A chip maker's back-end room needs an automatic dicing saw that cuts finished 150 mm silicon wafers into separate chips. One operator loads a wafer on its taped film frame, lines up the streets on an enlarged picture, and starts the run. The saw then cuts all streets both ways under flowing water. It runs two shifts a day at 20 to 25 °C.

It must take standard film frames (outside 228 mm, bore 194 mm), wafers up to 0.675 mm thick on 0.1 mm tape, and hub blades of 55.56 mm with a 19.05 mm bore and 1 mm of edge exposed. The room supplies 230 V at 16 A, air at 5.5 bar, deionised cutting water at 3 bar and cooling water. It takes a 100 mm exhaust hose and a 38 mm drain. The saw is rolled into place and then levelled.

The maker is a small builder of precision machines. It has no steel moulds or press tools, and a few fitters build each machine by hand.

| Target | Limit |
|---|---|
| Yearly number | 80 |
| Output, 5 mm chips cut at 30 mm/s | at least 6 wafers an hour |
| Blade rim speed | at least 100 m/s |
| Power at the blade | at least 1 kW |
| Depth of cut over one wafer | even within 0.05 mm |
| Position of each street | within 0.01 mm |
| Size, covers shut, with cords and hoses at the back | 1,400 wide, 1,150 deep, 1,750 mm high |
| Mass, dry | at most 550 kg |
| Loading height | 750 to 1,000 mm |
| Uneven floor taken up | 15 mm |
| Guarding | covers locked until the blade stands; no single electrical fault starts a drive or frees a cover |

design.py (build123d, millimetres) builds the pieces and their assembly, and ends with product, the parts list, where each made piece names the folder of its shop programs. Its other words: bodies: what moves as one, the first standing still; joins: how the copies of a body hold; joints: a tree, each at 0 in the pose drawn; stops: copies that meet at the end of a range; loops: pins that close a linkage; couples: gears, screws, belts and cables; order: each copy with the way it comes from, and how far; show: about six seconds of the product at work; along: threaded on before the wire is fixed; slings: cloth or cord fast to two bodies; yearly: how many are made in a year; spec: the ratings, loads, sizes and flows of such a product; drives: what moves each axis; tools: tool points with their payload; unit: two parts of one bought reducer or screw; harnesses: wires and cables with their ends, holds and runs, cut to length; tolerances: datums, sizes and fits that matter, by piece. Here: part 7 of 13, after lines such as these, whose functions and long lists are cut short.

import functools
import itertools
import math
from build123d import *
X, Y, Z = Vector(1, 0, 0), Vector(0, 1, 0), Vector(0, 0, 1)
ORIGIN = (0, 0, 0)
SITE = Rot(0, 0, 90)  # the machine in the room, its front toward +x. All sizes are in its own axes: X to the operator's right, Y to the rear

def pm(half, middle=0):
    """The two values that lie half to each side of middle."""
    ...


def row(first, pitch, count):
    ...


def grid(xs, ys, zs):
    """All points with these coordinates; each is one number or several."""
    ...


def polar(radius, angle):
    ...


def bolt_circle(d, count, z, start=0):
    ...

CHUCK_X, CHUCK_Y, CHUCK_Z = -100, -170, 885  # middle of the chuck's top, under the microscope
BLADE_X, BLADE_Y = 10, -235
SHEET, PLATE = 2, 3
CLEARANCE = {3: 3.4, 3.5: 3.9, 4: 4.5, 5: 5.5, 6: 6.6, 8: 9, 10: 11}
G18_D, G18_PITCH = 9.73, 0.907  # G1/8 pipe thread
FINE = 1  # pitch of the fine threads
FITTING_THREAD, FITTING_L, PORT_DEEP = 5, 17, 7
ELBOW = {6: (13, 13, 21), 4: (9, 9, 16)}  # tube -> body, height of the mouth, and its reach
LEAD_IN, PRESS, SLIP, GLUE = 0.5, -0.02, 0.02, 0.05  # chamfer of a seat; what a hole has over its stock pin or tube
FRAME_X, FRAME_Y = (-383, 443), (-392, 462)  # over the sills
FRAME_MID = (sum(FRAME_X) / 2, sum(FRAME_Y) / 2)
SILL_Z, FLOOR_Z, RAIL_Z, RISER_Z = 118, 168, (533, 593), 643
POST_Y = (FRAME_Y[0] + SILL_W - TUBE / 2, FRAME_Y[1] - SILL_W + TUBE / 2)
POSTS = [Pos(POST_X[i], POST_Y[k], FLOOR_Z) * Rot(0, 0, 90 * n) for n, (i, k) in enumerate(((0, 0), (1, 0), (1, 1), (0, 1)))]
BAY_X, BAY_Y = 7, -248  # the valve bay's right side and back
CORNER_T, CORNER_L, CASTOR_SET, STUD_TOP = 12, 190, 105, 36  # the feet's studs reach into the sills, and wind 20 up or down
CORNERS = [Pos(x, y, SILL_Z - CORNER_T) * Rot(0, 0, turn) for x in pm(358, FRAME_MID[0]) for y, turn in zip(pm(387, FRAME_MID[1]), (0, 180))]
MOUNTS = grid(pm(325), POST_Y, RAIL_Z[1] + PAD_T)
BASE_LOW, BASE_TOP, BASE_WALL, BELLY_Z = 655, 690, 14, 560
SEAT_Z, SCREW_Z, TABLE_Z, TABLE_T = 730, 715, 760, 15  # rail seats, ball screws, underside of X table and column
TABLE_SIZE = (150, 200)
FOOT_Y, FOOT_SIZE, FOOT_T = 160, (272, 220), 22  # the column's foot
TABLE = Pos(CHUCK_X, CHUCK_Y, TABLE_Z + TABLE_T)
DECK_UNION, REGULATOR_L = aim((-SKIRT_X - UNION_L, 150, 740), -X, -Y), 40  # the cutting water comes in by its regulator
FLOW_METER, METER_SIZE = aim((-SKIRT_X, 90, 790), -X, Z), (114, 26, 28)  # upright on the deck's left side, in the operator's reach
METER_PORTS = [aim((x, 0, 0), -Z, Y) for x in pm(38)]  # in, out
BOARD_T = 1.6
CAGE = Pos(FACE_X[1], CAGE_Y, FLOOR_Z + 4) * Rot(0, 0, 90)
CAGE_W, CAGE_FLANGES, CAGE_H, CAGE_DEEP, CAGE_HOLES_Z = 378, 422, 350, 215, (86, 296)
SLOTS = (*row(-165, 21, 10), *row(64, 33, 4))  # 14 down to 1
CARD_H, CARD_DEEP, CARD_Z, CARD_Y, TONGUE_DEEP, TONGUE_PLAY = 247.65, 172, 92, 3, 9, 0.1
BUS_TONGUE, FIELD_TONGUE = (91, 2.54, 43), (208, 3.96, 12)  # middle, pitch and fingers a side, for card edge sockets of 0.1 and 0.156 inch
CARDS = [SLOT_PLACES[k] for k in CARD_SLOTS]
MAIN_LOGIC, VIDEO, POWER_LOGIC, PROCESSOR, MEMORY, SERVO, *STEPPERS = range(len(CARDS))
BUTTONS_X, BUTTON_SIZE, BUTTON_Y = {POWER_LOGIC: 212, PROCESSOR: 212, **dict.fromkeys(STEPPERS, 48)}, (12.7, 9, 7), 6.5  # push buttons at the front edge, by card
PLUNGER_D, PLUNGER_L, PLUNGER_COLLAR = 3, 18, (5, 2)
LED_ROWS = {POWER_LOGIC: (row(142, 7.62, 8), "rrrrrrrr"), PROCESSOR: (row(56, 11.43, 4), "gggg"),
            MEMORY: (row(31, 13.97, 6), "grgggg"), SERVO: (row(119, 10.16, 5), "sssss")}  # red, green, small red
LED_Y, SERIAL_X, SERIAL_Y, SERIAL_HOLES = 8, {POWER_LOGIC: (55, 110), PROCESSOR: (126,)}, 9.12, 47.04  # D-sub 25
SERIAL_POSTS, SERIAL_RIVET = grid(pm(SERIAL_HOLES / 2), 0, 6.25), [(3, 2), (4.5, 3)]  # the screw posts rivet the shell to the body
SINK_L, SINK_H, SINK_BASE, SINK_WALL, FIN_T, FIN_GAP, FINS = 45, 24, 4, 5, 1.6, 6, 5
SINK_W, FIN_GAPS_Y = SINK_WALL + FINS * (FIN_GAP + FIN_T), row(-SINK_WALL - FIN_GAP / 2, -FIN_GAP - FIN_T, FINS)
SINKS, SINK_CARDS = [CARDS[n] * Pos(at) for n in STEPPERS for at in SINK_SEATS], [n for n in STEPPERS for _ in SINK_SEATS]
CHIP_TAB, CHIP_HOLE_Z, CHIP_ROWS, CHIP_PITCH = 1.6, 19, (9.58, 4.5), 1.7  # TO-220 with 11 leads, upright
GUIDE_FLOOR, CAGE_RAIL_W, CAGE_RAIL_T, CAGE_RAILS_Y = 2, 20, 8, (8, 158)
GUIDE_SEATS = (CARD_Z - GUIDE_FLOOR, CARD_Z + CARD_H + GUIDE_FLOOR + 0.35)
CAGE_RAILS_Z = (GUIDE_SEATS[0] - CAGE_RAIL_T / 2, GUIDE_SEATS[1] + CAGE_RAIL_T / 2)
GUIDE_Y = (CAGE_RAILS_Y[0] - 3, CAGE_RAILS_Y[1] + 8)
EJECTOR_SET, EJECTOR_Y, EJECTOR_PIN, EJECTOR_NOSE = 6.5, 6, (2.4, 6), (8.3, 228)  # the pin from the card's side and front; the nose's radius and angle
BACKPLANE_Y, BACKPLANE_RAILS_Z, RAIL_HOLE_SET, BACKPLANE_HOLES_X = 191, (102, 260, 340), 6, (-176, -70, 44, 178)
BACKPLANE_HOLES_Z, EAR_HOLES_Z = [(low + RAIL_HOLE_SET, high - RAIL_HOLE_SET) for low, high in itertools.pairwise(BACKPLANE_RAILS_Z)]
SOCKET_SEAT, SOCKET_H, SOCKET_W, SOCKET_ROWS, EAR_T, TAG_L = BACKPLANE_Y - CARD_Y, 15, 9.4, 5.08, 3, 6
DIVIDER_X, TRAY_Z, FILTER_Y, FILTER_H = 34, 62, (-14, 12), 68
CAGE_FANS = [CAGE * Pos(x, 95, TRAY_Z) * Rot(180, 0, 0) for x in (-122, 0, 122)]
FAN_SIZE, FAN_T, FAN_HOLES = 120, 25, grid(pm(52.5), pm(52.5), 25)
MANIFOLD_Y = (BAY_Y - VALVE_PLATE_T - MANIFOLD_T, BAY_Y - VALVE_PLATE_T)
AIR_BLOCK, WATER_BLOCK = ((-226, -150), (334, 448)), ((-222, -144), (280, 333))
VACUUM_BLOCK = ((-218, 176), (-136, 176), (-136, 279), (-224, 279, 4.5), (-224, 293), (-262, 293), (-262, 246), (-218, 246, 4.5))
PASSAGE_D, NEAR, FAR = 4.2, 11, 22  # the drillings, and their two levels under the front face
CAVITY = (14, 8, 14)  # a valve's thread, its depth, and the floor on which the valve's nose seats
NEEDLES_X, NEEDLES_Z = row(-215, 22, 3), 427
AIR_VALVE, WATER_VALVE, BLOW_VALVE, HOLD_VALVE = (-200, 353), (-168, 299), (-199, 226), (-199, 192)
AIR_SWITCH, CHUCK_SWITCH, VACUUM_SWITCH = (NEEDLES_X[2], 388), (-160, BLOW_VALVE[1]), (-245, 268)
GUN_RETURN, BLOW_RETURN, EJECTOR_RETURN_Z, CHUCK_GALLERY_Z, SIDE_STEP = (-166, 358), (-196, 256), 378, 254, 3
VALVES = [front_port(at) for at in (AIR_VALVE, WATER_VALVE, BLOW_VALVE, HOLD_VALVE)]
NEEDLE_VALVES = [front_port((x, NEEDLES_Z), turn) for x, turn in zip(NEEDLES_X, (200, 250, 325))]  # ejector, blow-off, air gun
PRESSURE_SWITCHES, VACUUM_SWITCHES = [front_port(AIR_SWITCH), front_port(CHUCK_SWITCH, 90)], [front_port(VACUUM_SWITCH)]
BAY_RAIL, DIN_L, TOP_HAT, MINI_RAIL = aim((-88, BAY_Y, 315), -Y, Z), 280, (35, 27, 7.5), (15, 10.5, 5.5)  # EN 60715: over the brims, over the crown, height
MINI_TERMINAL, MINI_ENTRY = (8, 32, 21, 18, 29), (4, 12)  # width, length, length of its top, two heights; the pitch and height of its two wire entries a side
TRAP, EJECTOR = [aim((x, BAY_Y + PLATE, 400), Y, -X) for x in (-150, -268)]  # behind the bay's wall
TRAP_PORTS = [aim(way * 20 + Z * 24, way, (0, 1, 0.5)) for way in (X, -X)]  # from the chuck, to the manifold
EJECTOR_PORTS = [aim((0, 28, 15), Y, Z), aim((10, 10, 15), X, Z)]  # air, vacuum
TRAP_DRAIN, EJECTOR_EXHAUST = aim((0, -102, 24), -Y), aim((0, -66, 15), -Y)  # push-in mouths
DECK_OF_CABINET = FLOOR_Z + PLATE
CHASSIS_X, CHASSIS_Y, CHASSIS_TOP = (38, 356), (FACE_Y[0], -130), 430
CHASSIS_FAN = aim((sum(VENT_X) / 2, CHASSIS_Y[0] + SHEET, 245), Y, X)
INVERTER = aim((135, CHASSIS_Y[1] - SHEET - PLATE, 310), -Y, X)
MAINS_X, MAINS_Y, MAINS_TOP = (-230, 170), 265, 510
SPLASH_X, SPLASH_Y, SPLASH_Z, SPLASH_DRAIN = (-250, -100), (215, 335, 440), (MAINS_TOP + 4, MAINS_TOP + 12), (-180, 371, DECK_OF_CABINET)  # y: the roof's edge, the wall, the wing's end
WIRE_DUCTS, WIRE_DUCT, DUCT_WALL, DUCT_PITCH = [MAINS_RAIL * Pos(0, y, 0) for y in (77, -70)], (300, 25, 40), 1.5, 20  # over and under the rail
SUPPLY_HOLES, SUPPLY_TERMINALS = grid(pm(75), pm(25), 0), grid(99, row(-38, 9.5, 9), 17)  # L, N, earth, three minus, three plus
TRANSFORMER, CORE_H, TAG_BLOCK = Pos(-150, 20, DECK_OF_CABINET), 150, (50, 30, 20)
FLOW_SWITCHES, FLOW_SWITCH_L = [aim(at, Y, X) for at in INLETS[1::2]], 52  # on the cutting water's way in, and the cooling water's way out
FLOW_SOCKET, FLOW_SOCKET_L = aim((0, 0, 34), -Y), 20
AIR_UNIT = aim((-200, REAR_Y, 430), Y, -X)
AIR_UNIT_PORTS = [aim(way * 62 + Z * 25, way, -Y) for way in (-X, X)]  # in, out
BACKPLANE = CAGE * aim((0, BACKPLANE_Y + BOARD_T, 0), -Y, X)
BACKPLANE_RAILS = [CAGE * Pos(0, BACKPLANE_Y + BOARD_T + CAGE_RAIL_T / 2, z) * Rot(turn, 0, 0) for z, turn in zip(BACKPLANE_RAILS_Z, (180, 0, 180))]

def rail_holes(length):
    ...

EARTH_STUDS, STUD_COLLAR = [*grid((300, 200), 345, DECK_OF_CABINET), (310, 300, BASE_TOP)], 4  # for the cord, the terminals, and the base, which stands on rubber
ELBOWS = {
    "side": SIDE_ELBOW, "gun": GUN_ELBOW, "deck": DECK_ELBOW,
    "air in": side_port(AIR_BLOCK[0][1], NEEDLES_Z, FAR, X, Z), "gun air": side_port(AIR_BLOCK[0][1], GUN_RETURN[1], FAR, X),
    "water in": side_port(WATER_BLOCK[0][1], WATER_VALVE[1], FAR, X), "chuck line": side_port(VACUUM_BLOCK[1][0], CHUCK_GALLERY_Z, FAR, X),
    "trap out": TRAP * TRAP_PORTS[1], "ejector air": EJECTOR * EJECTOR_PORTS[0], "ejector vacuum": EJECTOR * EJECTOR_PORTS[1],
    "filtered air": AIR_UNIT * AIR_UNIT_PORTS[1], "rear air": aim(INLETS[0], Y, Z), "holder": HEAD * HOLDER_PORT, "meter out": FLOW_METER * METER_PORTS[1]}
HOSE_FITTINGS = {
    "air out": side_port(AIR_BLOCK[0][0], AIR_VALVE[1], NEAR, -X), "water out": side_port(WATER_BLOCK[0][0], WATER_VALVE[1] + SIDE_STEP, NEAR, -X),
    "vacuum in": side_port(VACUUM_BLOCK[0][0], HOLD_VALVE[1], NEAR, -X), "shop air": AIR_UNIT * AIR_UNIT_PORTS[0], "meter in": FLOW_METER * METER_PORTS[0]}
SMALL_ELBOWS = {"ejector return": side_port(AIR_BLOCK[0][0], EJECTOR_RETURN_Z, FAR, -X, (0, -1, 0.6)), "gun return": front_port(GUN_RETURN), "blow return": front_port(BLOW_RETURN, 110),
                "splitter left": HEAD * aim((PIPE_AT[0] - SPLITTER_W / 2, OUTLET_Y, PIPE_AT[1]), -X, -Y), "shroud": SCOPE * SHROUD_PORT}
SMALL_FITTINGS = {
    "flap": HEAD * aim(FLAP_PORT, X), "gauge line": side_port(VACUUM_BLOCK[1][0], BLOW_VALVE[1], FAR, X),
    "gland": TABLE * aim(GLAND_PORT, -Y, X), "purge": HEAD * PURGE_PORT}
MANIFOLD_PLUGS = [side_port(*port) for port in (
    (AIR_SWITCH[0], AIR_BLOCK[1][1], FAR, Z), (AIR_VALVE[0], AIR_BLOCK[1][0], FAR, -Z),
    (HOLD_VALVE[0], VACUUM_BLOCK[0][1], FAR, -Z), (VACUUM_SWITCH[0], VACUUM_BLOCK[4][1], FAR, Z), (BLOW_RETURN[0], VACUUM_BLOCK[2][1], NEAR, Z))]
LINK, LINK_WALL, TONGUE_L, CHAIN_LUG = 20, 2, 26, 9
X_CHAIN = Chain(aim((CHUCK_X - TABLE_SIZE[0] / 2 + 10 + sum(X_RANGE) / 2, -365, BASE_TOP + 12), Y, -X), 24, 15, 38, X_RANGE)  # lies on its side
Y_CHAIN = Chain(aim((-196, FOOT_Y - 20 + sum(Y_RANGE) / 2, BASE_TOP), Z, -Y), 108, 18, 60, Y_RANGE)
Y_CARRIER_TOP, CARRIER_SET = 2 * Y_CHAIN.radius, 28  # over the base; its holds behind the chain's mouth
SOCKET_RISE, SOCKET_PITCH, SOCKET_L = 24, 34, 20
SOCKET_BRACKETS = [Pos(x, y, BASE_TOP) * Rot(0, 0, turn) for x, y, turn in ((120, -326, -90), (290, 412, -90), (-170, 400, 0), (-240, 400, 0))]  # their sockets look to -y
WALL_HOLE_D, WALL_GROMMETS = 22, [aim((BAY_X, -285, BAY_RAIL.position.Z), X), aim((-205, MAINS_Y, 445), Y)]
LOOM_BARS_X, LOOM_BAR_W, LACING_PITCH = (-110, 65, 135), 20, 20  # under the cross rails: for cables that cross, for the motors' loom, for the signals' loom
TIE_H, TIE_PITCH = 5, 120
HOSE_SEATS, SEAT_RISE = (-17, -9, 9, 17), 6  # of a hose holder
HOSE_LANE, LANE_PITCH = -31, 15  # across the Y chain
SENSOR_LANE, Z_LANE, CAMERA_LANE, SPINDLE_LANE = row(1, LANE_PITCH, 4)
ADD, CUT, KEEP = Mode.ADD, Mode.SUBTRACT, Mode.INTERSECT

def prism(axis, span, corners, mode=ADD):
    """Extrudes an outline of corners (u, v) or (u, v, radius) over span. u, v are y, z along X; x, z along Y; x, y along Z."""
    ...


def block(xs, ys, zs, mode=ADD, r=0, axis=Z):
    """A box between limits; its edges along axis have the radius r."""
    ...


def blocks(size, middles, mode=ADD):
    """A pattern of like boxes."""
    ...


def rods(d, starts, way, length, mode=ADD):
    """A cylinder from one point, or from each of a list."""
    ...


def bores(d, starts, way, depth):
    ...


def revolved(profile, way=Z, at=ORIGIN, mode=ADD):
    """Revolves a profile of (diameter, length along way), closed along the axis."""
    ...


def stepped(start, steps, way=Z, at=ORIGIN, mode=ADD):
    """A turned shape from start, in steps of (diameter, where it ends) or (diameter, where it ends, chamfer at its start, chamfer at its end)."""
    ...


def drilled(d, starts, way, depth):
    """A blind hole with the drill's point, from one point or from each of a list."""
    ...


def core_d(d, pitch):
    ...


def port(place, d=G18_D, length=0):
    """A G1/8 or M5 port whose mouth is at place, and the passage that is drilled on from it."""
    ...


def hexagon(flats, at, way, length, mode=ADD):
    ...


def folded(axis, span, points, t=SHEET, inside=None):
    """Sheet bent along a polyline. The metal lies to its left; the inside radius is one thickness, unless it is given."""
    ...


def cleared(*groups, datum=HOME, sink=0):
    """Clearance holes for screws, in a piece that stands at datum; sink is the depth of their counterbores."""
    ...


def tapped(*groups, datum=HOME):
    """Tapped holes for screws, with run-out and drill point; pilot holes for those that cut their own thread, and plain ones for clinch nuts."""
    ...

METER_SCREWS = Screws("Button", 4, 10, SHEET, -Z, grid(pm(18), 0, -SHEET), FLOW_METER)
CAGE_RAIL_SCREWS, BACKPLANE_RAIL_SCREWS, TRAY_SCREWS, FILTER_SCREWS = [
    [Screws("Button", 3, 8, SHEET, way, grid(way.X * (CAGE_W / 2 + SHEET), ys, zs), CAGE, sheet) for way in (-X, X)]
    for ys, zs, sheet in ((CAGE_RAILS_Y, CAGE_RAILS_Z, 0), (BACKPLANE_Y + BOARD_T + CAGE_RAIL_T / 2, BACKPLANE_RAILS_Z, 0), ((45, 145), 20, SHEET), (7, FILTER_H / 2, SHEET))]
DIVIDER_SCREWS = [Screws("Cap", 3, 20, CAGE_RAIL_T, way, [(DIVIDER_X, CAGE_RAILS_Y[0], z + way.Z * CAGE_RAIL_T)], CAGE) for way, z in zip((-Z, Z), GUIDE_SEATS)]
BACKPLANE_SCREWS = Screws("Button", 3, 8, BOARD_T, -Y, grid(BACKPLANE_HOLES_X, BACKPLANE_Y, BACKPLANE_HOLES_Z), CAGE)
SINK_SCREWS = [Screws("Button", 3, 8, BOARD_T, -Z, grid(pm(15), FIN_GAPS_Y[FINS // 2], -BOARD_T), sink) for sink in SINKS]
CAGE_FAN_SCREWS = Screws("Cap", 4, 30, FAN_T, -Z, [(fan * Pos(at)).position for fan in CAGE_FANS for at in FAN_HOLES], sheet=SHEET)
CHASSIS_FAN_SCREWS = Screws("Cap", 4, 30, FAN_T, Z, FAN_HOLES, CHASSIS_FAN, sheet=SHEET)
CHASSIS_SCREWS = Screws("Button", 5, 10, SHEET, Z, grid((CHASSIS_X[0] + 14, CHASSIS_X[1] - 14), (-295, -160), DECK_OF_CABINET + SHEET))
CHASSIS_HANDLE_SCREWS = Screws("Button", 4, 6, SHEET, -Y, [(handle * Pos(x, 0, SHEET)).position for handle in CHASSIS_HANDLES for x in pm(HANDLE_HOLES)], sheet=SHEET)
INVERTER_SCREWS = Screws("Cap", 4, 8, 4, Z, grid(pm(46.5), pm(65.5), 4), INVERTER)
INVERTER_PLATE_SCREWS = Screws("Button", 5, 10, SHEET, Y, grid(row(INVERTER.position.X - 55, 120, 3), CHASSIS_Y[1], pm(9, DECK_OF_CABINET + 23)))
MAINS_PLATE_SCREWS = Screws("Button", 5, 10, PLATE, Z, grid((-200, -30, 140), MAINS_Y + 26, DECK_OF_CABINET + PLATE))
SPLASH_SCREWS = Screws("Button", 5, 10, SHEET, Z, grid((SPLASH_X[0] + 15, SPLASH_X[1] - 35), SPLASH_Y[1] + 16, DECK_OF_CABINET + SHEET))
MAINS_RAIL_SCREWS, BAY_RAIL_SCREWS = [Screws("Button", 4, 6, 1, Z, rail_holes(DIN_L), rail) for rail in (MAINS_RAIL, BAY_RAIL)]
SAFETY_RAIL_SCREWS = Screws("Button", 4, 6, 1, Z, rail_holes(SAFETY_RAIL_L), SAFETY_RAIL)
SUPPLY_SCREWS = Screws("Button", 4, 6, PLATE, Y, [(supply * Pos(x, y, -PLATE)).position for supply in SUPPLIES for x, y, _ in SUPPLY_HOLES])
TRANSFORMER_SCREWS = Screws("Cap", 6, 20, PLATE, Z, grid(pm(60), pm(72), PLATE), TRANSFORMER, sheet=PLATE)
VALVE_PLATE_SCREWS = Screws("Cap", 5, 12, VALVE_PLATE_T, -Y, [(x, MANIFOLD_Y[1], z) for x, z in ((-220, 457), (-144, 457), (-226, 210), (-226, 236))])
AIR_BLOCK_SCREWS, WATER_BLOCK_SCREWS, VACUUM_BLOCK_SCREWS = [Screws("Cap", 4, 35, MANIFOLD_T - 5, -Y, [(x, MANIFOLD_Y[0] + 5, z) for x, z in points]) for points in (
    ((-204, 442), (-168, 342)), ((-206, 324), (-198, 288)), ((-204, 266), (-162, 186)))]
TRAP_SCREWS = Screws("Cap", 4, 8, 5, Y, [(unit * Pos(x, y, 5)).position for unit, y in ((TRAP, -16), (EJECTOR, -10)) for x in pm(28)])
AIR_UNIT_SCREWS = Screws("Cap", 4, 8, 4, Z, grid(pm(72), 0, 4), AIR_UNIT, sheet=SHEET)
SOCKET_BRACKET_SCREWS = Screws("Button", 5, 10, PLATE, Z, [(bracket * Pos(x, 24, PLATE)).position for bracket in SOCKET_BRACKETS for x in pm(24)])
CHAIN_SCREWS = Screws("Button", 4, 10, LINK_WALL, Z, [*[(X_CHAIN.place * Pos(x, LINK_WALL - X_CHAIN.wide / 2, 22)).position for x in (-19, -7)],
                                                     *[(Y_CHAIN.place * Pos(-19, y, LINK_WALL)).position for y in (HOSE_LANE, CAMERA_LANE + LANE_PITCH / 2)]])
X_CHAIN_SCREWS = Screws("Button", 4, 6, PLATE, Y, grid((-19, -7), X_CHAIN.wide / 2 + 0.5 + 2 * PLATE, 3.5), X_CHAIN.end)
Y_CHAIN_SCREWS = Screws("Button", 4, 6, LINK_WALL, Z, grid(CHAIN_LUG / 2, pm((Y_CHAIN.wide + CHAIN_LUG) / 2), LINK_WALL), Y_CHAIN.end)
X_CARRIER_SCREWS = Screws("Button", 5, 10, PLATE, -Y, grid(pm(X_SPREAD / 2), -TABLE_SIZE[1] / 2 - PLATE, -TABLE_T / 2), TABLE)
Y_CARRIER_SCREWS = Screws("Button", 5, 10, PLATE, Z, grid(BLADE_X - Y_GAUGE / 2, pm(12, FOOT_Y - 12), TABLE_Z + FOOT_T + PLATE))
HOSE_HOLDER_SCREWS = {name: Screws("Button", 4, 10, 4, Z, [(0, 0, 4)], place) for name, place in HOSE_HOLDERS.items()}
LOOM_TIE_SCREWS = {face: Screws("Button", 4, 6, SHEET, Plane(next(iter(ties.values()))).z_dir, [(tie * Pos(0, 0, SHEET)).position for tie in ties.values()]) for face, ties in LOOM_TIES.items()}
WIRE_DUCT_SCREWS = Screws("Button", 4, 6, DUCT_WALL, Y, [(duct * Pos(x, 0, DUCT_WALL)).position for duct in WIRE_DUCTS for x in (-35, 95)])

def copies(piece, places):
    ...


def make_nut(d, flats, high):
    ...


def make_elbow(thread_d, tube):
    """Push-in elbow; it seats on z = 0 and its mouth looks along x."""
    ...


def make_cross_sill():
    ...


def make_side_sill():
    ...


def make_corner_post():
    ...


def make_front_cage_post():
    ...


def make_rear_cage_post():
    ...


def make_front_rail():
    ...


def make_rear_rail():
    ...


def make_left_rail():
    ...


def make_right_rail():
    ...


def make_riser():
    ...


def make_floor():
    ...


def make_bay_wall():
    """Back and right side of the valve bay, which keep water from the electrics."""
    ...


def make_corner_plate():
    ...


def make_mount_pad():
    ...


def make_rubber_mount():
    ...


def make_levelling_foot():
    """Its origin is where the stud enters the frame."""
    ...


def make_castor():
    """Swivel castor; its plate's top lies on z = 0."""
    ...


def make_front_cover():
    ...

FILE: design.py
def make_cage_rail():
    with BuildPart() as rail:
        Box(CAGE_W, CAGE_RAIL_W, CAGE_RAIL_T)
        bores(3, grid(SLOTS, 0, -CAGE_RAIL_T), Z, 2 * CAGE_RAIL_T)  # for the guides' pegs
        bores(3.4, (DIVIDER_X, 0, -CAGE_RAIL_T), Z, 2 * CAGE_RAIL_T)
        tapped(*CAGE_RAIL_SCREWS, datum=CAGE * Pos(0, CAGE_RAILS_Y[0], CAGE_RAILS_Z[0]))
    return rail.part


def make_backplane_rail():
    """One row of holes takes the backplane, the other the wired sockets; the outer rails are turned over."""
    with BuildPart() as rail:
        Box(CAGE_W, CAGE_RAIL_T, CAGE_RAIL_W)
        bores(3, grid(BACKPLANE_HOLES_X, -CAGE_RAIL_T, -RAIL_HOLE_SET) + grid(SLOTS, -CAGE_RAIL_T, RAIL_HOLE_SET), Y, 2 * CAGE_RAIL_T)
        tapped(*BACKPLANE_RAIL_SCREWS, datum=BACKPLANE_RAILS[1])
    return rail.part


def make_cage_divider():
    with BuildPart() as bar:
        block(pm(3, DIVIDER_X), pm(5, CAGE_RAILS_Y[0]), GUIDE_SEATS)
        tapped(*DIVIDER_SCREWS, datum=CAGE)
    return bar.part


def make_card_guide():
    with BuildPart() as guide:
        block(pm(3.5), GUIDE_Y, (0, GUIDE_FLOOR + 2))
        block(pm(1), (0, CAGE_DEEP), (GUIDE_FLOOR, 10), CUT)
        rods(3.1, grid(0, CAGE_RAILS_Y, 0), -Z, 5)
    return guide.part


def slot_span(tongue, more=0):
    """The slot of a card edge socket runs one pitch past its outer contacts."""
    middle, pitch, count = tongue
    return pm((count + 1) * pitch / 2 + more, middle)


def contacts(tongue):
    middle, pitch, count = tongue
    return row(middle - (count - 1) * pitch / 2, pitch, count)


def card(*tongues, serial=()):
    """A bare card: its front edge lies along x. The lower tongue enters the backplane's socket, the upper one a wired socket."""
    with BuildPart() as board:
        block((0, CARD_H), (0, CARD_DEEP), (0, BOARD_T))
        for tongue in tongues:
            block(slot_span(tongue, -TONGUE_PLAY), (CARD_DEEP, CARD_DEEP + TONGUE_DEEP), (0, BOARD_T))
        fillet(board.edges().filter_by(Axis.Z).filter_by_position(Axis.Y, CARD_DEEP, CARD_DEEP + TONGUE_DEEP), 1)
        bores(2.4, grid((EJECTOR_SET, CARD_H - EJECTOR_SET), 6, 0), Z, BOARD_T)
        for x in serial:
            bores(3.2, grid(pm(SERIAL_HOLES / 2, x), SERIAL_Y, 0), Z, BOARD_T)
    return board.part


def make_main_logic_card():
    return card(BUS_TONGUE, FIELD_TONGUE)


def make_video_card():
    return card(BUS_TONGUE)


def make_power_logic_card():
    return card(BUS_TONGUE, FIELD_TONGUE, serial=SERIAL_X[POWER_LOGIC])


def make_processor_card():
    return card(BUS_TONGUE, serial=SERIAL_X[PROCESSOR])


def make_memory_card():
    return card(BUS_TONGUE)


def make_servo_card():
    return card(BUS_TONGUE, FIELD_TONGUE)


def make_stepper_card():
    with BuildPart() as board:
        add(card(BUS_TONGUE, FIELD_TONGUE))
        cleared(*SINK_SCREWS[:2], datum=CARDS[STEPPERS[0]])
    return board.part


def make_heat_sink():
    """Its fins run along x, with the cage's air; the chip is screwed to the wall on y = 0."""
    with BuildPart() as sink:
        with BuildSketch(Plane.YZ) as comb:
            Rectangle(SINK_W, SINK_H, align=(Align.MAX, Align.MIN))
            with Locations(*[(y, SINK_H) for y in FIN_GAPS_Y]):
                RectangleRounded(FIN_GAP, 2 * (SINK_H - SINK_BASE), 1, mode=CUT)
            fillet([corner for corner in comb.vertices() if not 1 < corner.Y < SINK_H - 1], 0.5)
        extrude(amount=SINK_L / 2, both=True)
        bores(3, [place.position for place in SINK_SCREWS[0].seen_from(SINKS[0])], Z, BOARD_T + SINK_BASE)
        bores(3, (0, 0, CHIP_HOLE_Z), -Y, SINK_WALL)
    return sink.part


def make_bridge_chip():
    leads = row(-5 * CHIP_PITCH, CHIP_PITCH, 11)
    with BuildPart() as chip:
        block(pm(10), (0, CHIP_TAB), (4.5, CHIP_HOLE_Z + 3))
        block(pm(10), (0, 4.5), (4.5, 15))
        bores(3.75, (0, 0, CHIP_HOLE_Z), Y, CHIP_TAB)
        for x, y in zip(leads, itertools.cycle(CHIP_ROWS)):
            prism(X, pm(0.45, x), [(2.5, 4.5), (2.5, 2.6), (y - 0.2, 2.6), (y - 0.2, 0), (y + 0.2, 0), (y + 0.2, 3), (2.9, 3), (2.9, 4.5)])
    return chip.part


def make_led(d):
    """Bent over to look out of the cage; its leads enter the card on z = 0."""
    high, long = (d + 1) / 2, 1.7 * d
    with BuildPart() as led:
        stepped(1.3, [(d + 0.8, 2.3), (d, 1.3 + long)], -Y, (0, 0, high))
        fillet(led.edges().sort_by(Axis.Y)[0], 0.48 * d)
        for x in pm(1.27):
            prism(X, pm(0.25, x), [(0.25, 0), (0.25, high + 0.25), (-1.3, high + 0.25), (-1.3, high - 0.25), (-0.25, high - 0.25), (-0.25, 0)])
            revolved([(1.8, 0), (0.8, 0.8)], Z, (x, 0, 0))  # the solder on its pad
    return led.part


def leds(kind):
    """The card and the place of each LED of one kind."""
    return [(n, CARDS[n] * Pos(x, LED_Y, BOARD_T)) for n, (xs, kinds) in LED_ROWS.items() for x, its in zip(xs, kinds) if its == kind]


def d_shape(span, grown, mode=ADD):
    prism(Y, span, [(side * (half + grown), 6.25 + up * (3.5 + grown), 2 + grown) for side, half, up in ((-1, 18, -1), (1, 18, -1), (1, 19.2, 1), (-1, 19.2, 1))], mode)


def make_serial_socket():
    with BuildPart() as socket:
        block(pm(26.5), (0, 12.3), (0, 12.5))
        d_shape((-6.6, 0), 0)
        bores(1.2, grid(row(-16.62, 2.77, 13), -6.6, 7.67) + grid(row(-15.235, 2.77, 12), -6.6, 4.83), Y, 4)
        rods(3, grid(pm(SERIAL_HOLES / 2), SERIAL_Y, 0), -Z, BOARD_T + 1)
        for at in SERIAL_POSTS:
            stepped(0, SERIAL_RIVET, Y, at, CUT)
    return socket.part


def make_serial_shell():
    with BuildPart() as shell:
        block(pm(26.5), (-0.8, 0), (0, 12.5), r=1, axis=Y)
        d_shape((-6.4, 0), 0.4)
        d_shape((-6.4, 0), 0, CUT)
        for at in SERIAL_POSTS:
            stepped(0, SERIAL_RIVET, Y, at)
            hexagon(4.75, at, -Y, 5.6)
            bores(2.8, at, -Y, 5.6)
    return shell.part


def make_card_button():
    wide, deep, high = BUTTON_SIZE
    with BuildPart() as body:
        Box(wide, high, deep)
        rods(5, (0, 0, deep / 2), Z, 6)
        stepped(0, [PLUNGER_COLLAR, (PLUNGER_D, PLUNGER_L)], mode=CUT)
    return body.part


def make_plunger():
    with BuildPart() as plunger:
        stepped(0, [PLUNGER_COLLAR, (PLUNGER_D, PLUNGER_L, 0, 0.4)])
    return plunger.part


def make_plunger_cap():
    with BuildPart() as cap:
        stepped(PLUNGER_L - 5, [(6, PLUNGER_L + 6, 0, 0.6)])
        bores(PLUNGER_D - 0.04, ORIGIN, Z, PLUNGER_L)
    return cap.part


def make_card_ejector():
    """Its fork straddles the card's corner, and turns on a pin along z. Its lever lies along x on the card's edge; pulled out, it sets the nose on the guide's end and draws the card."""
    slot = BOARD_T + 0.2
    with BuildPart() as lever:
        prism(Z, pm(3.2), [(-3, 3.5), (-2.3, -5.2), polar(*EJECTOR_NOSE), (-2, -8.6), (3, -10), (12, -10), (24, -13), (24, -10), (14, -EJECTOR_Y), (4, 3.5)])
        block((0, 30), (-EJECTOR_Y, 5), pm(slot / 2), CUT)
        Cylinder(math.hypot(EJECTOR_SET, EJECTOR_Y) + 0.5, slot, mode=CUT)  # the card's corner swings in here
        block((-10, 2), pm(15), pm(slot / 2), CUT)
        bores(EJECTOR_PIN[0], (0, 0, -4), Z, 8)
    return lever.part


def make_backplane():
    with BuildPart() as board:
        block(pm(CAGE_W / 2 - 4), BACKPLANE_RAILS_Z[:2], (0, BOARD_T))
        cleared(BACKPLANE_SCREWS, datum=BACKPLANE)
    return board.part


def make_edge_socket(tongue=BUS_TONGUE, seat=SOCKET_SEAT):
    mouth = SOCKET_SEAT - SOCKET_H
    with BuildPart() as socket:
        block(slot_span(tongue, 3.5), (mouth, seat), pm(SOCKET_W / 2, BOARD_T / 2))
        block(slot_span(tongue), (mouth, CARD_DEEP + TONGUE_DEEP), (0, BOARD_T), CUT)
        prism(X, slot_span(tongue), [(mouth, -1), (mouth + 1, 0), (mouth + 1, BOARD_T), (mouth, BOARD_T + 1)], CUT)
    return socket.part


def make_wired_socket():
    """Its ears lie on the upper two rails, and its solder tags stand out between them."""
    seat = SOCKET_SEAT + BOARD_T
    holes = tuple(z - CARD_Z for z in EAR_HOLES_Z)
    with BuildPart() as socket:
        add(make_edge_socket(FIELD_TONGUE, seat))
        block((holes[0] - 4, holes[1] + 4), (seat - EAR_T, seat), pm(SOCKET_W / 2, BOARD_T / 2), r=2, axis=Y)
        bores(3.3, grid(holes, seat, BOARD_T / 2), -Y, EAR_T)
        blocks((2, TAG_L, 0.4), grid(contacts(FIELD_TONGUE), seat + TAG_L / 2, pm(SOCKET_ROWS / 2, BOARD_T / 2)))
    return socket.part


def make_fan_tray():
    with BuildPart() as tray:
        folded(Y, (FILTER_Y[1] + 1, 175), [(CAGE_W / 2, 8), (CAGE_W / 2, TRAY_Z + SHEET), (-CAGE_W / 2, TRAY_Z + SHEET), (-CAGE_W / 2, 8)])
        bores(FAN_SIZE - 6, [(CAGE.inverse() * fan).position for fan in CAGE_FANS], Z, SHEET)
        tapped(CAGE_FAN_SCREWS, *TRAY_SCREWS, datum=CAGE)
    return tray.part


def make_fan():
    with BuildPart() as fan:
        block(pm(FAN_SIZE / 2), pm(FAN_SIZE / 2), (0, FAN_T), r=6)
        bores(FAN_SIZE - 4.4, ORIGIN, Z, FAN_T)
        bores(4.3, FAN_HOLES, -Z, FAN_T)
        rods(48, ORIGIN, Z, FAN_T - 2)
        with Locations((0, 0, 1.5)):
            with PolarLocations(40, 4, 45):
                Box(40, 4.5, 3)
        with Locations((0, 0, 14)):
            with PolarLocations(37, 7):
                Box(36, 22, 1.5, rotation=(40, 0, 0))
    return fan.part


def make_filter_frame():
    """Its sloping top carries the slots' names."""
    (front, rear), half = FILTER_Y, CAGE_W / 2
    with BuildPart() as frame:
        folded(Z, (0, FILTER_H - SHEET), [(-half, rear), (-half, front), (half, front), (half, rear)])
        folded(X, pm(half - 3 * SHEET), [(-3, GUIDE_SEATS[0] - CAGE_RAIL_T - 3), (front, FILTER_H), (front, 0)])
        block(pm(half - 14), FILTER_Y, (7, FILTER_H - 9), CUT, r=2, axis=Y)
        tapped(*FILTER_SCREWS, datum=CAGE)
    return frame.part


def make_filter_mesh():
    with BuildPart() as mesh:
        block(pm(CAGE_W / 2 - 9), (FILTER_Y[0] + SHEET, FILTER_Y[0] + 10), (3, FILTER_H - 5))
        with Locations(*grid(row(-168, 8, 43), FILTER_Y[0], row(14, 8, 6))):
            Box(4.6, 30, 4.6, rotation=(0, 45, 0), mode=CUT)
    return mesh.part


# ======== Valve bay
def make_valve_plate():
    with BuildPart() as plate:
        block((-234, -134), (MANIFOLD_Y[1], BAY_Y), (176, 466), r=4, axis=Y)
        cleared(VALVE_PLATE_SCREWS)
        bores(8, [place.position for place in TRAP_SCREWS.places[:2]], -Y, 20)  # room for the tip of the water trap's screw
        tapped(AIR_BLOCK_SCREWS, WATER_BLOCK_SCREWS, VACUUM_BLOCK_SCREWS)
    return plate.part


def valve_cavity(place):
    """The valve's nose seats round a passage to the far level; the room round the nose is met at the near level."""
    d, thread_l, floor = CAVITY
    stepped(0, [(d, thread_l), (core_d(d, FINE), floor)], Y, place.position, CUT)
    drilled(PASSAGE_D, place.position, Y, FAR + 2.5)


def passage(place, d, to=None):
    """A port, drilled on until it has crossed the point to = (x, z), or from the front to the far level."""
    length = abs((Vector(to[0], 0, to[1]) - place.position).dot(Plane(place).z_dir)) if to else FAR
    port(place, d, length + 2.5)


def make_air_manifold():
    """Air reaches the three needle valves and the pressure switch. One needle's air returns to the ejector's valve, another's to the air gun's port."""
    with BuildPart() as manifold:
        block(AIR_BLOCK[0], MANIFOLD_Y, AIR_BLOCK[1])
        valve_cavity(VALVES[0])
        for place in (*NEEDLE_VALVES, PRESSURE_SWITCHES[0]):
            passage(place, G18_D)
        passage(ELBOWS["air in"], G18_D, (NEEDLES_X[0], NEEDLES_Z))
        passage(MANIFOLD_PLUGS[0], 5, AIR_SWITCH)
        passage(SMALL_ELBOWS["ejector return"], 5, AIR_VALVE)
        passage(MANIFOLD_PLUGS[1], 5, (AIR_VALVE[0], EJECTOR_RETURN_Z))
        passage(HOSE_FITTINGS["air out"], G18_D, AIR_VALVE)
        passage(SMALL_ELBOWS["gun return"], 5)
        passage(ELBOWS["gun air"], G18_D, GUN_RETURN)
        cleared(AIR_BLOCK_SCREWS, sink=6)
    return manifold.part


def make_water_manifold():
    with BuildPart() as manifold:
        block(WATER_BLOCK[0], MANIFOLD_Y, WATER_BLOCK[1])
        valve_cavity(VALVES[1])
        passage(ELBOWS["water in"], G18_D, WATER_VALVE)
        passage(HOSE_FITTINGS["water out"], G18_D, WATER_VALVE)
        cleared(WATER_BLOCK_SCREWS, sink=6)
    return manifold.part


def make_vacuum_manifold():
    """The chuck's line runs at the far level, with both switches and the gauge. The lower valve gives it vacuum, the upper one air to free the tape."""
    with BuildPart() as manifold:
        prism(Y, MANIFOLD_Y, VACUUM_BLOCK)
        for place in VALVES[2:]:
            valve_cavity(place)
        for place in (PRESSURE_SWITCHES[1], VACUUM_SWITCHES[0]):
            passage(place, G18_D)
        passage(ELBOWS["chuck line"], G18_D, VACUUM_SWITCH)
        for place in MANIFOLD_PLUGS[2:4]:
            passage(place, 5, (place.position.X, CHUCK_GALLERY_Z))
        passage(SMALL_FITTINGS["gauge line"], 5, BLOW_VALVE)
        passage(HOSE_FITTINGS["vacuum in"], G18_D, HOLD_VALVE)
        port(SMALL_ELBOWS["blow return"], 5, NEAR + 2.5)
        passage(MANIFOLD_PLUGS[4], 5, BLOW_VALVE)
        cleared(VACUUM_BLOCK_SCREWS, sink=6)
    return manifold.part


def make_valve_stem():
    d, thread_l, floor = CAVITY
    with BuildPart() as stem:
        stepped(-floor, [(8, 1 - thread_l), (d, 0), (10, 42)])
        hexagon(17, (0, 0, 35), Z, 4)
        bores(3.5, (0, 0, -floor), Z, floor - NEAR + 2)
        bores(3, (-d / 2, 0, -NEAR), X, d)
    return stem.part


def make_valve_coil():
    with BuildPart() as coil:
        block(pm(15), pm(16), (0, 35), r=3)
        bores(10, ORIGIN, Z, 35)
    return coil.part


def make_needle_valve():
    with BuildPart() as valve:
        stepped(-6, [(G18_D, 0), (15, 20), (6, 28), (10, 35)])
        hexagon(12, (0, 0, 20), Z, 4)
        bores(0.8, bolt_circle(10, 20, 28), Z, 3)  # knurl
        stepped(0, [(11, 19), (12, 22)], X, (0, 0, 11))
        bores(3, (0, 0, -6), Z, 19)
        stepped(0, [(2.5, 8), (4, 22)], X, (0, 0, 11), CUT)
    return valve.part


def make_pressure_switch():
    with BuildPart() as switch:
        stepped(-6, [(G18_D, 0), (26, 14)])
        block(pm(20), pm(13), (14, 38), r=3)
        rods(7, (14, 6, 38), Z, 1.5)
        blocks((7, 1, 2), [(14, 6, 39.5)], CUT)
        block((-16, 8), (-7, 1), (36.5, 38), CUT)  # the terminals' well
        block((10, 18), (-10, -2), (36.5, 38), CUT, r=1)
        rods(4, (14, -6, 36.5), Z, 1)
        bores(3, (0, 7, 38), -Z, 2)
        blocks((6.3, 0.8, 10), grid((-9, 1), -3, 41))
    return switch.part


def make_vacuum_switch():
    screws = grid(pm(18), pm(17), 40)
    with BuildPart() as switch:
        stepped(-6, [(G18_D, 0), (16, 10)])
        block(pm(22), pm(21), (10, 40), r=3)
        block(pm(17), (20, 21), (13, 36), CUT)
        block(pm(9), (20, 23), pm(8, 26), r=2, axis=Y)  # the lead's bush
        stepped(21, [(10, 26), (8, 33)], Y, (0, 0, 26))
        block(pm(20), pm(12), (39.5, 40), CUT, r=2)  # the sunk face
        block(pm(13), pm(19), (39.5, 40), CUT, r=2)
        bores(5, grid((-7, 8), 4, 40), -Z, 2)
        rods(4.5, screws, Z, 1.2)
        for cross in ((2.8, 0.6, 2), (0.6, 2.8, 2)):
            blocks(cross, [at + Z * 1.2 for at in screws], CUT)
    return switch.part


def unit_ports(places, depth):
    """The G1/8 ports of a bought unit, and the way through it."""
    for place in places:
        stepped(0, [(G18_D, PORT_DEEP), (5, depth)], -Plane(place).z_dir, place.position, CUT)

def make_water_trap():
    with BuildPart() as trap:
        block(pm(35), (-24, 10), (0, 5), r=3)
        block(pm(20), pm(16), (4, 44), r=4, axis=Y)
        revolved([(36, 16), (36, 80), (12, 92), (12, -TRAP_DRAIN.position.Y)], -Y, (0, 0, 24))
        bores(6, TRAP_DRAIN.position, Y, 9)
        unit_ports(TRAP_PORTS, 20)
        cleared(TRAP_SCREWS, datum=TRAP)
    return trap.part


def make_vacuum_ejector():
    with BuildPart() as ejector:
        block(pm(35), (-20, 0), (0, 5), r=3)
        block(pm(10), pm(28), (4, 26), r=2)
        rods(18, EJECTOR_EXHAUST.position, Y, 38)
        bores(8, EJECTOR_EXHAUST.position, Y, 16)
        unit_ports(EJECTOR_PORTS[:1], 40)
        unit_ports(EJECTOR_PORTS[1:], 13)
        cleared(TRAP_SCREWS, datum=EJECTOR)
    return ejector.part


def make_flow_switch():
    """Water pushes a magnet past a reed contact. It seats on z = 0, and has a G1/8 port at its far end."""
    with BuildPart() as switch:
        stepped(-6, [(G18_D, 0, LEAD_IN, 0), (20, FLOW_SWITCH_L, 1, 1)])
        hexagon(22, Z * 3, Z, 10)
        block(pm(7), (-13, 0), pm(14, FLOW_SOCKET.position.Z), r=2, axis=Y)
        rods(8, FLOW_SOCKET.position, -Y, FLOW_SOCKET_L)
        bores(5.5, FLOW_SOCKET.position - Y * FLOW_SOCKET_L, Y, 7)
        unit_ports([Pos(0, 0, FLOW_SWITCH_L)], FLOW_SWITCH_L + 6)
    return switch.part


def make_water_regulator():
    """It seats on z = 0, and has a G1/8 port at its far end; its locking knob stands along y."""
    with BuildPart() as regulator:
        block(pm(12), pm(12), (0, REGULATOR_L), r=3)
        stepped(-6, [(G18_D, 0, LEAD_IN, 0)])
        stepped(12, [(28, 22, 1, 2), (20, 36), (24, 52, 1, 1)], Y, (0, 0, REGULATOR_L / 2))
        unit_ports([Pos(0, 0, REGULATOR_L)], REGULATOR_L + 6)
    return regulator.part


def make_flow_meter():
    """A clear block with the float's tube along x, its ports in the back, and a needle valve before the inlet."""
    (length, wide, deep), (inlet, outlet) = METER_SIZE, [place.position.X for place in METER_PORTS]
    with BuildPart() as meter:
        block(pm(length / 2), pm(wide / 2), (0, deep), r=2)
        stepped(deep, [(8, deep + 8), (16, deep + 20, 1, 1)], Z, (inlet, 0, 0))
        hexagon(14, (inlet, 0, deep), Z, 4)
        unit_ports(METER_PORTS, deep - 9)
        bores(7, (inlet - 4, 0, deep - 9), X, outlet - inlet + 8)
        blocks((0.5, 10, 0.6), grid(row(inlet + 18, 10, 6), 0, deep), CUT)
        bores(4, [place.position for place in METER_SCREWS.seen_from(FLOW_METER)], Z, METER_SCREWS.length + 1)
    return meter.part


def make_throttle():
    """A push-in elbow with a needle and its lock nut."""
    top = ELBOW[4][2]
    with BuildPart() as throttle:
        add(make_elbow(5, 4))
        hexagon(6, (0, 0, top), Z, 2)
        stepped(top, [(3, top + 6), (6, top + 10, LEAD_IN, LEAD_IN)])
    return throttle.part


def make_air_unit():
    with BuildPart() as unit:
        block(pm(80), pm(10), (0, 4), r=3)
        block(pm(62), pm(18), (4, 46), r=4, axis=Y)
        for x in (-42, 0, 42):
            revolved([(36, 18), (36, 76), (12, 88), (12, 98)], -Y, (x, 0, 25))
        stepped(18, [(34, 36), (28, 68)], Y, (-42, 0, 25))
        rods(40, (-42, 0, 46), Z, 22)
        unit_ports(AIR_UNIT_PORTS, 62)
        cleared(AIR_UNIT_SCREWS, datum=AIR_UNIT)
    return unit.part


# ======== Power
def make_din_rail(length, size=TOP_HAT):
    brim, crown, high = size[0] / 2, size[1] / 2, size[2]
    with BuildPart() as rail:
        prism(X, pm(length / 2), [(side * y, z) for side in (1, -1) for y, z in ((crown, 0), (crown, high - 1), (brim, high - 1), (brim, high), (crown - 1, high), (crown - 1, 1))[::side]])
        bores(4.5, rail_holes(length), -Z, 1)
    return rail.part


def mini_foot():
    """Two barbs snap over the brims of a 15 mm rail, which lies on z = 0."""
    wide, _, high = MINI_RAIL
    block(pm(wide), pm(wide / 2 - 0.5), (0, high), CUT)
    block(pm(wide), pm(wide / 2), (high - 1, high), CUT)


def make_mini_terminal():
    """One slice, with two wires from each side. A screwdriver opens its springs through the two windows; the seat for a marker lies between them."""
    (wide, long, top, shoulder, high), (pitch, level) = MINI_TERMINAL, MINI_ENTRY
    with BuildPart() as terminal:
        prism(X, pm(wide / 2), [(side * y, z) for side in (1, -1) for y, z in ((long / 2, 2), (long / 2, shoulder), (top / 2, high))[::side]])
        chamfer([edge for edge in terminal.edges().filter_by(Plane.YZ) if edge.center().Z > 3], 0.3)
        mini_foot()
        blocks((wide - 3, 4.5, 12), grid(0, pm(6.5), high), CUT)
        blocks((wide, 5, 2), [(0, 0, high)], CUT)
        blocks((pitch - 1, 12, 4), grid(pm(pitch / 2), pm(long / 2), level), CUT)
    return terminal.part


def make_end_clamp():
    """Its screw bears on the rail, and keeps a group of terminals from sliding."""
    wide, long, _, shoulder, _ = MINI_TERMINAL
    with BuildPart() as clamp:
        block(pm(wide / 2), pm(long / 2 - 2), (2, shoulder))
        block(pm(wide / 2), pm(long / 4), (shoulder, shoulder + 5))
        mini_foot()
        rods(5.5, Z * shoulder, Z, 8)
        blocks((6, 1, 2), [(0, 0, shoulder + 8)], CUT)
    return clamp.part


def make_din_device(wide, high, shoulder, nose, poles):
    """Snaps over a 35 mm rail, which lies on z = 0."""
    with BuildPart() as device:
        block(pm(wide / 2), pm(high / 2), (4, shoulder))
        block(pm(wide / 2), pm(high / 4), (shoulder, nose))
        block(pm(wide), pm(17), (0, 7.5), CUT)
        block(pm(wide), pm(17.5), (6.5, 7.5), CUT)
        bores(min(wide / poles - 2, 7), grid(row(wide / poles / 2 - wide / 2, wide / poles, poles), pm(3 * high / 8), shoulder), -Z, 8)
    return device.part


def make_wire_duct():
    length, wide, high = WIRE_DUCT
    with BuildPart() as duct:
        block(pm(length / 2), pm(wide / 2), (0, high))
        block(pm(length), pm(wide / 2 - DUCT_WALL), (DUCT_WALL, high), CUT)
        blocks((DUCT_PITCH / 2, wide, high), grid(row(DUCT_PITCH / 2 - length / 2, DUCT_PITCH, length // DUCT_PITCH), 0, high / 2 + 6), CUT)
        blocks((length, 1, 1.5), grid(0, pm(wide / 2), high - 3), CUT)  # the lid's beads snap in here
        cleared(WIRE_DUCT_SCREWS, datum=WIRE_DUCTS[0])
    return duct.part


def make_duct_lid():
    length, wide, high = WIRE_DUCT
    with BuildPart() as lid:
        block(pm(length / 2), pm(wide / 2 + 1), (high - 4, high + 1))
        block(pm(length), pm(wide / 2), (0, high), CUT)
        blocks((length, 1, 1.5), grid(0, pm(wide / 2), high - 3))
    return lid.part


def make_earth_stud(foot):
    """The ring terminal lies between its collar and its nut."""
    with BuildPart() as stud:
        stepped(-foot, [(5, 14, LEAD_IN, LEAD_IN)])
        for z in (0, STUD_COLLAR + 1):
            hexagon(8, (0, 0, z), Z, STUD_COLLAR)
    return stud.part


def make_power_chassis():
    (front, rear), low = CHASSIS_Y, DECK_OF_CABINET
    with BuildPart() as chassis:
        folded(X, CHASSIS_X, [(front, CHASSIS_TOP), (front, low), (rear, low), (rear, low + 40)])
        with BuildSketch(Plane(CHASSIS_FAN)):
            with GridLocations(1, 9, 1, 11):
                SlotOverall(90, 6)
        extrude(amount=-SHEET, mode=CUT)
        cleared(CHASSIS_SCREWS, INVERTER_PLATE_SCREWS)
        tapped(CHASSIS_FAN_SCREWS, CHASSIS_HANDLE_SCREWS)
    return chassis.part


def make_inverter_plate():
    x, y, z = INVERTER.position
    with BuildPart() as plate:
        block((x - 70, CHASSIS_X[1] - 2), (y, y + PLATE), (DECK_OF_CABINET + 5, z + 80), r=4, axis=Y)
        tapped(INVERTER_SCREWS, INVERTER_PLATE_SCREWS, SAFETY_RAIL_SCREWS)
    return plate.part


def make_inverter():
    with BuildPart() as inverter:
        block(pm(52.5), pm(71.5), (0, 4))
        blocks((3, 116, 51), grid(row(-50, 10, 11), 0, 29.5))
        block(pm(52.5), pm(58), (55, 158), r=4)
        cleared(INVERTER_SCREWS, datum=INVERTER)
    return inverter.part


def make_mains_plate():
    with BuildPart() as plate:
        folded(X, MAINS_X, [(MAINS_Y, MAINS_TOP), (MAINS_Y, DECK_OF_CABINET), (MAINS_Y + 45, DECK_OF_CABINET)], PLATE)
        cleared(MAINS_PLATE_SCREWS, SUPPLY_SCREWS)
        bores(WALL_HOLE_D, WALL_GROMMETS[1].position, Y, PLATE)
        tapped(MAINS_RAIL_SCREWS, WIRE_DUCT_SCREWS, LOOM_TIE_SCREWS["mains plate"])
    return plate.part


def make_splash_wall():
    """Parts the water unions and hoses from the mains gear. Its roof lies under the base's hose hole, and sheds to the rear."""
    (front, wall, rear), (eave, ridge), right = SPLASH_Y, SPLASH_Z, SPLASH_X[1]
    with BuildPart() as sheet:
        folded(X, SPLASH_X, [(front, ridge), (wall, eave), (wall, DECK_OF_CABINET), (wall + 26, DECK_OF_CABINET)])
        folded(Z, (DECK_OF_CABINET + 12, eave - 12), [(right - 10, wall), (right + 6, wall), (right + 6, rear)])
        cleared(SPLASH_SCREWS)
    return sheet.part


def make_supply():
    with BuildPart() as supply:
        block(pm(107.5), pm(57.5), (0, 30))
        block((90.5, 107.5), pm(57.5), (17, 30), CUT)  # the terminals' step
        bores(4, SUPPLY_TERMINALS, -Z, 3)
        bores(4, SUPPLY_HOLES, Z, 4)
    return supply.part


def make_transformer():
    with BuildPart() as transformer:
        block(pm(75), pm(82), (0, PLATE), r=5)
        block(pm(87), pm(40), (PLATE, CORE_H))
        blocks(TAG_BLOCK, [(0, 0, CORE_H + TAG_BLOCK[2] / 2)])
        block(pm(56), pm(62), (32, 120), r=18)
        cleared(TRANSFORMER_SCREWS, datum=TRANSFORMER)
    return transformer.part


def make_isolator():
    with BuildPart() as switch:
        stepped(-40, [(21, -12), (22, 0), (48, 6), (34, 14)])
        block(pm(20), pm(5), (14, 30), r=4)
    return switch.part


def make_mains_gland():
    with BuildPart() as gland:
        stepped(-9, [(20, 0), (23, 18), (17, 25)])
        hexagon(24, ORIGIN, Z, 6)
        bores(11, (0, 0, -9), Z, 34)
    return gland.part


# ======== Cable ways
def chain_band(chain, inset, mode):
    half, middle = chain.high / 2 - inset, chain.high / 2 + chain.radius
    with BuildSketch(Plane.XZ) as band:
        with Locations((chain.run, middle)):
            Circle(chain.radius + half)
            Circle(chain.radius - half, mode=CUT)
            Rectangle(2 * middle, 2 * middle, align=(Align.MIN, Align.CENTER), mode=KEEP)
        for start, z in zip((0, chain.moved), pm(chain.radius, middle)):
            with Locations((start, z)):
                Rectangle(chain.run - start, 2 * half, align=(Align.MIN, Align.CENTER))
    extrude(band.sketch, amount=chain.wide / 2 - inset, both=True, mode=mode)


def make_chain(chain):
    with BuildPart() as links:
        chain_band(chain, 0, ADD)
        chain_band(chain, LINK_WALL, CUT)
        blocks((LINK / 2, chain.wide - 10, 300), grid(row(chain.run - LINK / 2, -LINK, int(chain.run // LINK)), 0, 0), CUT)  # between the cross bars
        side, mouth_x, mouth_z = chain.wide / 2, chain.moved, 2 * chain.radius
        if chain is X_CHAIN:  # the brackets of the fixed and of the moving end
            seat = side + 0.5 + PLATE
            block((-TONGUE_L, 0), (-side, LINK_WALL - side), (0, 2 * chain.high))
            prism(Z, (mouth_z - 1, mouth_z + 10), [(mouth_x + x, y) for x, y in (
                (0, side - LINK_WALL), (LINK / 2, side - LINK_WALL), (LINK / 2, seat + PLATE), (-TONGUE_L, seat + PLATE), (-TONGUE_L, seat), (0, seat))])
        else:
            block((-TONGUE_L, 0), pm(side), (0, LINK_WALL))
            for way in pm(1):
                block((mouth_x, mouth_x + CHAIN_LUG), (way * (side - LINK_WALL), way * (side + CHAIN_LUG)), (mouth_z, mouth_z + LINK_WALL))
        cleared(CHAIN_SCREWS, X_CHAIN_SCREWS, Y_CHAIN_SCREWS, datum=chain.place)
    return links.part


def make_x_carrier():
    face, edge, foot = -TABLE_SIZE[1] / 2, TABLE_SIZE[0] / 2, BASE_TOP + X_CHAIN.wide + 0.5 - TABLE.position.Z
    with BuildPart() as carrier:
        folded(X, (X_CHAIN.end.position.X - CHUCK_X, edge), [(face - 22, foot), (face, foot), (face, 0)], PLATE)
        block((edge, edge + 14), pm(4, face - 12), (foot, foot + PLATE))  # the lines are tied to this finger
        cleared(X_CARRIER_SCREWS, datum=TABLE)
        tapped(X_CHAIN_SCREWS, datum=TABLE)
    return carrier.part


def make_y_carrier():
    foot, top, (x, y, _) = TABLE_Z + FOOT_T, BASE_TOP + Y_CARRIER_TOP - PLATE, (Y_CHAIN.place * Pos(Y_CHAIN.moved, 0, 0)).position
    step = BLADE_X - FOOT_SIZE[0] / 2 - 4
    with BuildPart() as carrier:
        folded(Y, pm(26, y + 12), [(x - Y_CHAIN.wide / 2 - CHAIN_LUG, top), (step, top), (step, foot), (step + 42, foot)], PLATE)
        blocks((4, 10, 10), grid(row(x + SENSOR_LANE - LANE_PITCH / 2, LANE_PITCH, 5), y + CARRIER_SET, top), CUT)  # for cable ties
        cleared(Y_CARRIER_SCREWS)
        tapped(HOSE_HOLDER_SCREWS["carrier"], Y_CHAIN_SCREWS)
    return carrier.part


def make_socket_bracket():
    with BuildPart() as bracket:
        folded(X, pm(33), [(0, SOCKET_RISE + 18), (0, 0), (32, 0)], PLATE)
        bores(20.5, grid(pm(SOCKET_PITCH / 2), 0, SOCKET_RISE), Y, PLATE)
        cleared(SOCKET_BRACKET_SCREWS, datum=SOCKET_BRACKETS[0])
    return bracket.part


def make_socket(d):
    with BuildPart() as socket:
        stepped(-10, [(20, 0), (d, SOCKET_L)])
        hexagon(26, ORIGIN, Z, 4)
        bores(d - 4, (0, 0, SOCKET_L), -Z, 2)
    return socket.part


def make_loom_bar():
    span = POST_Y[1] - POST_Y[0]
    with BuildPart() as bar:
        block(pm(LOOM_BAR_W / 2), pm(span / 2 + 15), (-PLATE, 0), r=4)
        bores(CLEARANCE[5], grid(0, pm(span / 2), 0), -Z, PLATE)
        with BuildSketch():
            with GridLocations(1, LACING_PITCH, 1, 34):
                SlotOverall(11, 5)  # for cable ties
        extrude(amount=-PLATE, mode=CUT)
    return bar.part


def make_tie_mount():
    with BuildPart() as mount:
        block(pm(10), pm(7), (0, TIE_H), r=2)
        stepped(0, [(4.5, SHEET), (8, TIE_H)], mode=CUT)
        block((5, 8), pm(7), (1.5, 3), CUT)
    return mount.part


def make_hose_holder():
    """Four hoses snap into it, along x."""
    with BuildPart() as holder:
        block(pm(6), pm(22), (0, SEAT_RISE + 4), r=1)
        bores(6, grid(-6, HOSE_SEATS, SEAT_RISE), X, 12)
        blocks((12, 4, 4), grid(0, HOSE_SEATS, SEAT_RISE + 3), CUT)
        stepped(0, [(4.5, 4), (8.5, SEAT_RISE + 4)], mode=CUT)
    return holder.part


if __name__ == "__main__":
    assembly = Compound(children=[
        *copies(make_cross_sill(), [Pos(FRAME_MID[0], y, SILL_Z) * Rot(0, 0, turn) for y, turn in zip(FRAME_Y, (0, 180))]),  # Cross sill
        *copies(make_side_sill(), [Pos(x, FRAME_MID[1], SILL_Z) * Rot(0, 0, turn) for x, turn in zip(FRAME_X, (-90, 90))]),  # Side sill
        *copies(make_corner_post(), POSTS),  # Corner post
        SITE * make_front_cage_post(),  # Front cage post-1
        SITE * make_rear_cage_post(),  # Rear cage post-1
        SITE * make_front_rail(),  # Front rail-1
        SITE * make_rear_rail(),  # Rear rail-1
        SITE * make_left_rail(),  # Left rail-1
        SITE * make_right_rail(),  # Right rail-1
        SITE * make_riser(),  # Riser-1
        SITE * make_floor(),  # Floor-1
        SITE * make_bay_wall(),  # Bay wall-1
        *copies(make_corner_plate(), CORNERS),  # Corner plate
        *copies(make_mount_pad(), MOUNTS),  # Mount pad
        *copies(make_rubber_mount(), MOUNTS),  # Rubber mount
        *copies(make_levelling_foot(), CORNERS),  # Levelling foot
        *copies(make_nut(16, 24, 14.8), [corner * Pos(0, 0, -14.8) for corner in CORNERS]),  # Foot nut
        *copies(make_castor(), [corner * Pos(0, CASTOR_SET, 0) for corner in CORNERS]),  # Castor
        SITE * make_front_cover(),  # Front cover-1
